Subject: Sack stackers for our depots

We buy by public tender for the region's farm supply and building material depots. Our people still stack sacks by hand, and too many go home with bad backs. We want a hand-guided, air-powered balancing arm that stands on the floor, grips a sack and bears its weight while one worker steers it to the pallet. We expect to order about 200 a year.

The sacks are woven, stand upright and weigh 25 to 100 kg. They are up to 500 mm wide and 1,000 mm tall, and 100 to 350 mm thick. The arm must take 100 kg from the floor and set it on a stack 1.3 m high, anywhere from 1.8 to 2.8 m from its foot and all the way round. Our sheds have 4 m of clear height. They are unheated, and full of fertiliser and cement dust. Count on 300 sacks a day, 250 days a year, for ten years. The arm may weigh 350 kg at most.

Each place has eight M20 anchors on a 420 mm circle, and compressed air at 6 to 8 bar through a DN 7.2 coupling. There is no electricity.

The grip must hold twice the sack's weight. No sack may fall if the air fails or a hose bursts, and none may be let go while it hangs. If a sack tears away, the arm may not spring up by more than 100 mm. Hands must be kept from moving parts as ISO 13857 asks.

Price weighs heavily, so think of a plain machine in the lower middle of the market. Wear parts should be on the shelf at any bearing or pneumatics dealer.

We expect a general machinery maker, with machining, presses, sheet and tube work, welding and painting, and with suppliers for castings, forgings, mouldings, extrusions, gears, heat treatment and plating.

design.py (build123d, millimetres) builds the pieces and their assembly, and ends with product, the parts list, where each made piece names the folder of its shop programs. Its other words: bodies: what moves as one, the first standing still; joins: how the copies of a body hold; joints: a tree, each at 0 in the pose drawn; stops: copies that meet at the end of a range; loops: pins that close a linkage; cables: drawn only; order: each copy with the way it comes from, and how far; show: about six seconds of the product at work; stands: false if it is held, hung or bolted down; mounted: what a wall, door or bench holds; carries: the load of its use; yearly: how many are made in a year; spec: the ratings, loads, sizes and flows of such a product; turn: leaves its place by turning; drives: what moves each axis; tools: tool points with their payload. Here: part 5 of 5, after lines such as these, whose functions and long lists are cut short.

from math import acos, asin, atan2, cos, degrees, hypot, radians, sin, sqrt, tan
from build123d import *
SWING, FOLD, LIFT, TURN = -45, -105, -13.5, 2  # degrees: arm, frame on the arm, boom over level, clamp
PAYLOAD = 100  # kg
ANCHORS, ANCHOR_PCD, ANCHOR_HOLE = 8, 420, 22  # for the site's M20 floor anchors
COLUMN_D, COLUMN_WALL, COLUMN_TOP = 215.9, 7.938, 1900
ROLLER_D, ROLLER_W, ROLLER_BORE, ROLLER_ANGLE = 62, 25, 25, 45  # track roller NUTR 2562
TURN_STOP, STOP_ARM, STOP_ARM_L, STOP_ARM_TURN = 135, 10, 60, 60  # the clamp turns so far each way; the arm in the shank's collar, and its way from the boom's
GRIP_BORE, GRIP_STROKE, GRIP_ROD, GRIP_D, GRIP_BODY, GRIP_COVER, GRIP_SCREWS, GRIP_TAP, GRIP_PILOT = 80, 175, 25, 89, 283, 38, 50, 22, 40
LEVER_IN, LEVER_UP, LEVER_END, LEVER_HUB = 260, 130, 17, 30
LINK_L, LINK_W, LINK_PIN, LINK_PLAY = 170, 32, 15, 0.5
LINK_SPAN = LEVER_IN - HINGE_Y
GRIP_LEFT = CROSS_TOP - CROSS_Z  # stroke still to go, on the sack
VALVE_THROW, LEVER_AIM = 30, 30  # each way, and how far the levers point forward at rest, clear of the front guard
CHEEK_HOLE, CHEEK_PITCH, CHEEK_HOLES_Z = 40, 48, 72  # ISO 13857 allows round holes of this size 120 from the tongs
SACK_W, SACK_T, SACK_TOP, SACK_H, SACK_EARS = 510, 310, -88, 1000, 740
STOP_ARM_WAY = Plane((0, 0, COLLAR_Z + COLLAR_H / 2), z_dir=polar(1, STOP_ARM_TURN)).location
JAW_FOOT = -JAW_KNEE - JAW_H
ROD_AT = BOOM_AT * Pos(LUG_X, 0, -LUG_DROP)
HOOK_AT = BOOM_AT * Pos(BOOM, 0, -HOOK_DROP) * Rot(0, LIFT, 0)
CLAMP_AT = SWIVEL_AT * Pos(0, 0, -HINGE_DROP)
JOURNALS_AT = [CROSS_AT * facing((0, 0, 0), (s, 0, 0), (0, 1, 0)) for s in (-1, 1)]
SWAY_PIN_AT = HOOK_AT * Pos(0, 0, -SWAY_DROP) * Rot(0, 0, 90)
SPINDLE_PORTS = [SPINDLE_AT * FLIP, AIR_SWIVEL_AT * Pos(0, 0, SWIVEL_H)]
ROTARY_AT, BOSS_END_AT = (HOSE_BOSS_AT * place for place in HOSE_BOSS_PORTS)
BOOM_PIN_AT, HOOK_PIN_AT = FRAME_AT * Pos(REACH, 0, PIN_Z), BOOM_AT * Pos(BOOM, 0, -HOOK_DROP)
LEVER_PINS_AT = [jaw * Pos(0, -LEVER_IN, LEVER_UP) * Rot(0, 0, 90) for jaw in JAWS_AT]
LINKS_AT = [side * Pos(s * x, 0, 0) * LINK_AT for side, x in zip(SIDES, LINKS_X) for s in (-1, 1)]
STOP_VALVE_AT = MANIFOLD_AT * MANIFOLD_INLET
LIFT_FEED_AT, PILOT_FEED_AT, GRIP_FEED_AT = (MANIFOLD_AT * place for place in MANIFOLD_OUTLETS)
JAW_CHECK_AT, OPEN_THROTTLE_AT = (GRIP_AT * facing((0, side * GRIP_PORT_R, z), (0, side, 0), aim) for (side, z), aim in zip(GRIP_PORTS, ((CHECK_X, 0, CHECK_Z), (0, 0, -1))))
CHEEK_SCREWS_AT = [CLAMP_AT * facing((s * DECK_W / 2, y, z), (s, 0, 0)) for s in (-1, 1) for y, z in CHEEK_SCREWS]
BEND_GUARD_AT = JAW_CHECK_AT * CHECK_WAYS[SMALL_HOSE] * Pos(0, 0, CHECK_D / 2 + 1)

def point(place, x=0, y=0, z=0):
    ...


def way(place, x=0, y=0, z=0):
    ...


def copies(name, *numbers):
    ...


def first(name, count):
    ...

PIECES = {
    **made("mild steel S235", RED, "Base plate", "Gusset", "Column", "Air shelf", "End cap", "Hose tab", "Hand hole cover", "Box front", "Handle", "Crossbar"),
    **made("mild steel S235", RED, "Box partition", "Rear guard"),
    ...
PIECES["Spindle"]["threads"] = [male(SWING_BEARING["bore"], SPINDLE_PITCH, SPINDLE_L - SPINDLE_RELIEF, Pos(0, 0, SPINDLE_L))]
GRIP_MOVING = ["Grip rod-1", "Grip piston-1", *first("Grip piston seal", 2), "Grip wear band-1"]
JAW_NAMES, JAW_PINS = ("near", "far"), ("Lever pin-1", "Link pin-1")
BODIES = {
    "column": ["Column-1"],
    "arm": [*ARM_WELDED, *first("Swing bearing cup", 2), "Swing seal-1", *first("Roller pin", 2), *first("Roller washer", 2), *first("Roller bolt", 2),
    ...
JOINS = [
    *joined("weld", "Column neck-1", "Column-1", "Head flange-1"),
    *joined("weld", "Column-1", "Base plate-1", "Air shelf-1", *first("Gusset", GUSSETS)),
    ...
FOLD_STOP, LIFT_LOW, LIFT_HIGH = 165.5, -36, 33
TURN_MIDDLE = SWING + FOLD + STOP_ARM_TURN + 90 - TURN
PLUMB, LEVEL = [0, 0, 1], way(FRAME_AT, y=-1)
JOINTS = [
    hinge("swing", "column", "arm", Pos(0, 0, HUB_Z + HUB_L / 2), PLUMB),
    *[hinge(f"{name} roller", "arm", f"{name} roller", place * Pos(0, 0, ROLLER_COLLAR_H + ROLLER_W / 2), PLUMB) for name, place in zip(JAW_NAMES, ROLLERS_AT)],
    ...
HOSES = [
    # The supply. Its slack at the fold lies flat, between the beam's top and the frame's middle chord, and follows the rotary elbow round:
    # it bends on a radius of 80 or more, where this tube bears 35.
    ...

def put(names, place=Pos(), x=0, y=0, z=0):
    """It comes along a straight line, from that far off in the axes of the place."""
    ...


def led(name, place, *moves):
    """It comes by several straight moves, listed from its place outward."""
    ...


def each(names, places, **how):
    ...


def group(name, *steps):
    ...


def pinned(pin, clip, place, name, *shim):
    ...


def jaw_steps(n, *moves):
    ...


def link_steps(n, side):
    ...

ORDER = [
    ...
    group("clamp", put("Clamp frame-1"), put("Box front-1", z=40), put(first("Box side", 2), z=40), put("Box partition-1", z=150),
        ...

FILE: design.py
          group("regulator", put("Balance regulator-1"), put(copies("Small fitting", 1, 2), z=20)), put("@regulator", z=-220),
          group("lift valve", put("Lift valve-1"), put(["Check valve-1", "Small fitting-3", "Silencer-1"], z=20)), put("@lift valve", z=-220),
          group("jaw valve", put("Jaw valve-1"), put([*copies("Pilot fitting", 1, 2, 3), "Pilot silencer-1"], z=20)), put("@jaw valve", z=-220),
          put(first("Valve screw", 6), z=-160), put(first("Valve nut", 6), z=160), put(["Lift lever-1", "Jaw valve lever-1"], z=-160),
          group("interlock", put("Interlock valve-1"), put(["Pilot fitting-4", "Pilot tee-1", "Lift tee-1"], z=20)), put("@interlock", z=60),
          group("selector", put("Selector valve-1"), put(["Pilot fitting-5", "Shut throttle-1", "Grip tee-1", "Small fitting-5"], z=20)), put("@selector", z=60),
          group("grip valve", put("Grip valve-1"), put([*copies("Small fitting", 6, 7), "Open tee-1"], z=20), put("Silencer-2", CLAMP_AT, x=20)), put("@grip valve", z=60),
          put(first("Pilot valve screw", 6), z=-30),
          group("manifold", put("Manifold-1"), put("Manifold plug-1", CLAMP_AT, x=-20), put("Manifold plug-2", CLAMP_AT, x=20), put(["Stop valve-1", "Stop knob-1"], z=20),
                put(["Lift throttle-1", "Pilot feed fitting-1", "Small fitting-4"], CLAMP_AT, y=20)),
          led("@manifold", CLAMP_AT, (0, 14, 0), (0, 0, 100)), put(first("Manifold screw", 2), CLAMP_AT, y=-50),
          put(["Grip barrel-1", *GRIP_MOVING], z=130), put(first("Roof screw", 4), z=-350),
          put(["Jaw check valve-1", "Release button-1"], JAW_CHECK_AT, z=30), put("Bend guard-1", BEND_GUARD_AT, z=30), put("Open throttle-1", OPEN_THROTTLE_AT, z=30),
          group("crosshead", put("Crosshead-1"), *link_steps(3, -1), *link_steps(4, 1), *link_steps(1, 1), *link_steps(2, -1), *each(first("Guide spacer", 2), JOURNALS_AT, z=40),
                *each(zip(first("Guide roller core", 2), first("Guide roller", 2)), JOURNALS_AT, z=25), *each(first("Guide circlip", 2), JOURNALS_AT, z=15)),
          put("@crosshead", z=-320), put("Crosshead nut-1", z=-280),
          put("Front guard-1", z=-200), *each(first("Guard screw", 4), CHEEK_SCREWS_AT, z=25), *each(first("Guard nut", 4), CHEEK_SCREWS_AT, z=-25),
          *jaw_steps(1, (0, 0, -250)), *jaw_steps(2, (0, 0, -15), (0, 400, 0)),
          *pinned("Lever pin-1", "Link circlip-1", LEVER_PINS_AT[0], "lever"), led("Link pin-1", CLAMP_AT, (-95, 0, 0), (0, LINK_SPAN - 1.5 * CHEEK_PITCH, CHEEK_HOLES_Z + CHEEK_PITCH / 2 - LEVER_UP), (-200, 0, 0)),
          put("Link circlip-2", CLAMP_AT, x=15), put("Rear guard-1", CLAMP_AT, y=160), put(copies("Guard screw", 5, 6, 7, 8), z=25),
          group("shank", put("Hook shank-1"), put("Stop arm-1", HOOK_AT * STOP_ARM_WAY, z=40)),
          group("swivel", put("Swivel head-1"), put("Swivel bush-1", z=30), put(first("Stop pin", 2), z=40), put("@shank", z=110), put(["Thrust housing washer-1", "Thrust shaft washer-1"], z=-40),
                put("Hook washer-1", z=-40), put("Hook nut-1", z=-40), put("Hook nut pin-1", HOOK_AT, x=40)),
          put("Swivel housing-1", z=40), put("@swivel", z=60), put(first("Head screw", 4), z=150), put(first("Stop buffer", 2), z=30),
          put("Hook-1", z=40), *pinned("Sway pin-1", "Sway circlip-1", SWAY_PIN_AT, "sway"), {"put": ["Cable tie-1"], "in_place": "tied"}, put("Hose guard-1", CLAMP_AT, y=-60)),
    put("@clamp", z=-80), *pinned("Hook pin-1", "Hook circlip-1", HOOK_PIN_AT, "hook", "Hook shim-1"), put("Sack-1", CLAMP_AT, x=SACK_EARS),
]

SHOW_SWING = 55

product = {
    "name": "Pneumatic balancing arm for sacks",
    "yearly": 200,
    "pieces": PIECES,
    "bodies": BODIES,
    "joins": JOINS,
    "joints": JOINTS,
    "stops": [{"joint": "fold", "at": s * FOLD_STOP - FOLD, "between": ["Post-1", f"Buffer-{n}"]} for n, s in ((1, -1), (2, 1))]
    + [{"joint": "turn", "at": TURN_MIDDLE + s * TURN_STOP, "between": ["Stop arm-1", f"Stop buffer-{n}"]} for n, s in ((1, -1), (2, 1))],
    "loops": [{"between": ["lift rod", "boom"], "at": point(ROD_AT), "axis": LEVEL}]
    + [{"between": [f"link {n + 1}", f"{JAW_NAMES[n // 2]} jaw"], "at": point(place, x=LINK_L / 2), "axis": way(CLAMP_AT, x=1)} for n, place in enumerate(LINKS_AT)],
    # Lift: the cylinder pushes 7333 N at 6 bar. With the boom level its arm is 0.51 m, and it gives 3770 N m where 100 kg asks 3130; at the
    #   top its arm is 0.39 m, and it gives 2860 where they ask 2670. Rated is the level figure less 5% for the seals, peak that at the 6.5 bar
    #   of the balance regulator, at which the level boom stalls under 152 kg
    # Grip: the rod's side of the piston, at 6 and 8 bar. The strips go from 401 to 154 apart, and at 6 bar the tongs pinch with 2.0 kN at 310,
    #   1.8 on this sack and 1.7 at the end; at 8 bar, which 100 kg asks, with 2.3 to 2.6 kN: over twice the load at a grip coefficient of 0.5.
    "drives": [
        {"joint": "lift", "by": ["Lift barrel-1", "Lift rod-1"], "rated": 3580, "peak": 3880, "speed": 12, "brake": False},
        {"joint": "grip", "by": ["Grip barrel-1", "Grip rod-1"], "rated": 2720, "peak": 3630, "speed": 100, "brake": False},
    ],
    "tools": [{"on": "Clamp frame-1", "at": point(CLAMP_AT, z=JAW_FOOT), "payload_kg": PAYLOAD}],
    # Air: 6 bar, and 8 for sacks over 75 kg; about 250 l/min while the boom rises. The machine has no electrics.
    #   Supply: coupling, shut-off valve, filter-regulator, up the column, through spindle and air swivel, along the arm, rotary elbow,
    #     along the boom, stop valve behind the handle, manifold. Either valve vents what follows it; the boom then stays up and the jaws shut.
    #   Lift: throttle, balance regulator, check valve, lift valve (up, or down through a throttle, only while it is held), back along
    #     the boom, hose-burst valve, the lift cylinder's rear port. Nothing else fills or vents that line, whatever the jaws do: the air
    #     that the lever lets in balances the clamp at any height, empty (1.6 to 2.3 bar) or loaded (up to 5.6), and the boom stays there.
    #   Lost sack: the lever drives the rod at 155 mm/s at most, so the oil brake stays open. If 50 to 100 kg tear out, it shuts before
    #     the hook has risen 55 mm, and the boom creeps at 0.07 m/s until the lever vents it. The loss of 25 kg gives 0.6 m/s at most.
    #   Shutting: jaw valve, shut throttle, selector valve, jaw check valve, the grip cylinder's lower port. The jaws run on what the
    #     lever passes, and stop when it is let go. Once they press on the sack and the line reaches 1.5 bar, the selector valve goes
    #     over to the grip valve's full supply, and holds itself there: the tongs follow a sack that settles.
    #   Holding: the jaw check valve sits in the port itself, so no hose bears the load.
    #   Opening: jaw valve, interlock valve, and from there to the jaw check valve's pilot, the grip valve's pilot, which vents the
    #     shut line, and through the open throttle to the upper port. The interlock valve is shut while the lift line holds over
    #     2.4 bar: a hanging sack is set down with the lift lever first, and then let go with the other hand.
    #   Without air: the lowering valve on the lift cylinder, 1.8 m over the floor at any height of the boom, brings the load down. With
    #     the stop valve shut, the sunken button of the jaw check valve vents the grip cylinder, and the jaws can be pushed open.
    "cables": HOSES,
    "order": ORDER,
    "show": [
        {"move": {"lift lever": VALVE_THROW, "lift": 36, "hook": -36}, "seconds": 1.4},
        {"move": {"lift lever": 0, "swing": SHOW_SWING, "fold": 45, "turn": -70, "rotary elbow": -45, **{f"{name} roller": round(SHOW_SWING * COLUMN_D / ROLLER_D) for name in JAW_NAMES}}, "seconds": 1.8},
        {"move": {"lift lever": -VALVE_THROW, "lift": 0, "hook": 0}, "seconds": 1.4},
        {"move": {"lift lever": 0, "jaw lever": VALVE_THROW, "grip": round(GRIP_STROKE - GRIP_LEFT)}, "seconds": 0.8},
        {"move": {"jaw lever": -VALVE_THROW, "grip": 0}, "seconds": 0.8},
        {"move": {"jaw lever": 0}, "seconds": 0.2},
    ],
    "carries": [{"on": first("Grip strip", 2), "newtons": round(9.81 * PAYLOAD)}],
    "stands": False,
    "mounted": ["Base plate-1"],
    "spec": {
        "grams": 300000,
        "mates": [["Base plate-1", f"PCD {ANCHOR_PCD}"], ["Shut-off valve-1", "G1/2"]],
        "loads": [{"in": name, "bar": 8} for name in ("Spindle-1", "Air swivel-1", "Hose boss-1", "Manifold-1")],
        "flows": [
            {"of": "air", "bar": 6, "in": point(SPINDLE_PORTS[0], z=2), "out": point(SPINDLE_PORTS[1], z=2), "bore": 8},
            {"of": "air", "bar": 6, "in": point(ROTARY_AT, z=-2), "out": point(BOSS_END_AT, z=-2), "bore": 7},
            *[{"of": "air", "bar": 6, "in": point(STOP_VALVE_AT, z=2), "out": point(feed, z=-2), "bore": 5} for feed in (LIFT_FEED_AT, GRIP_FEED_AT)],
        ],
    },
}
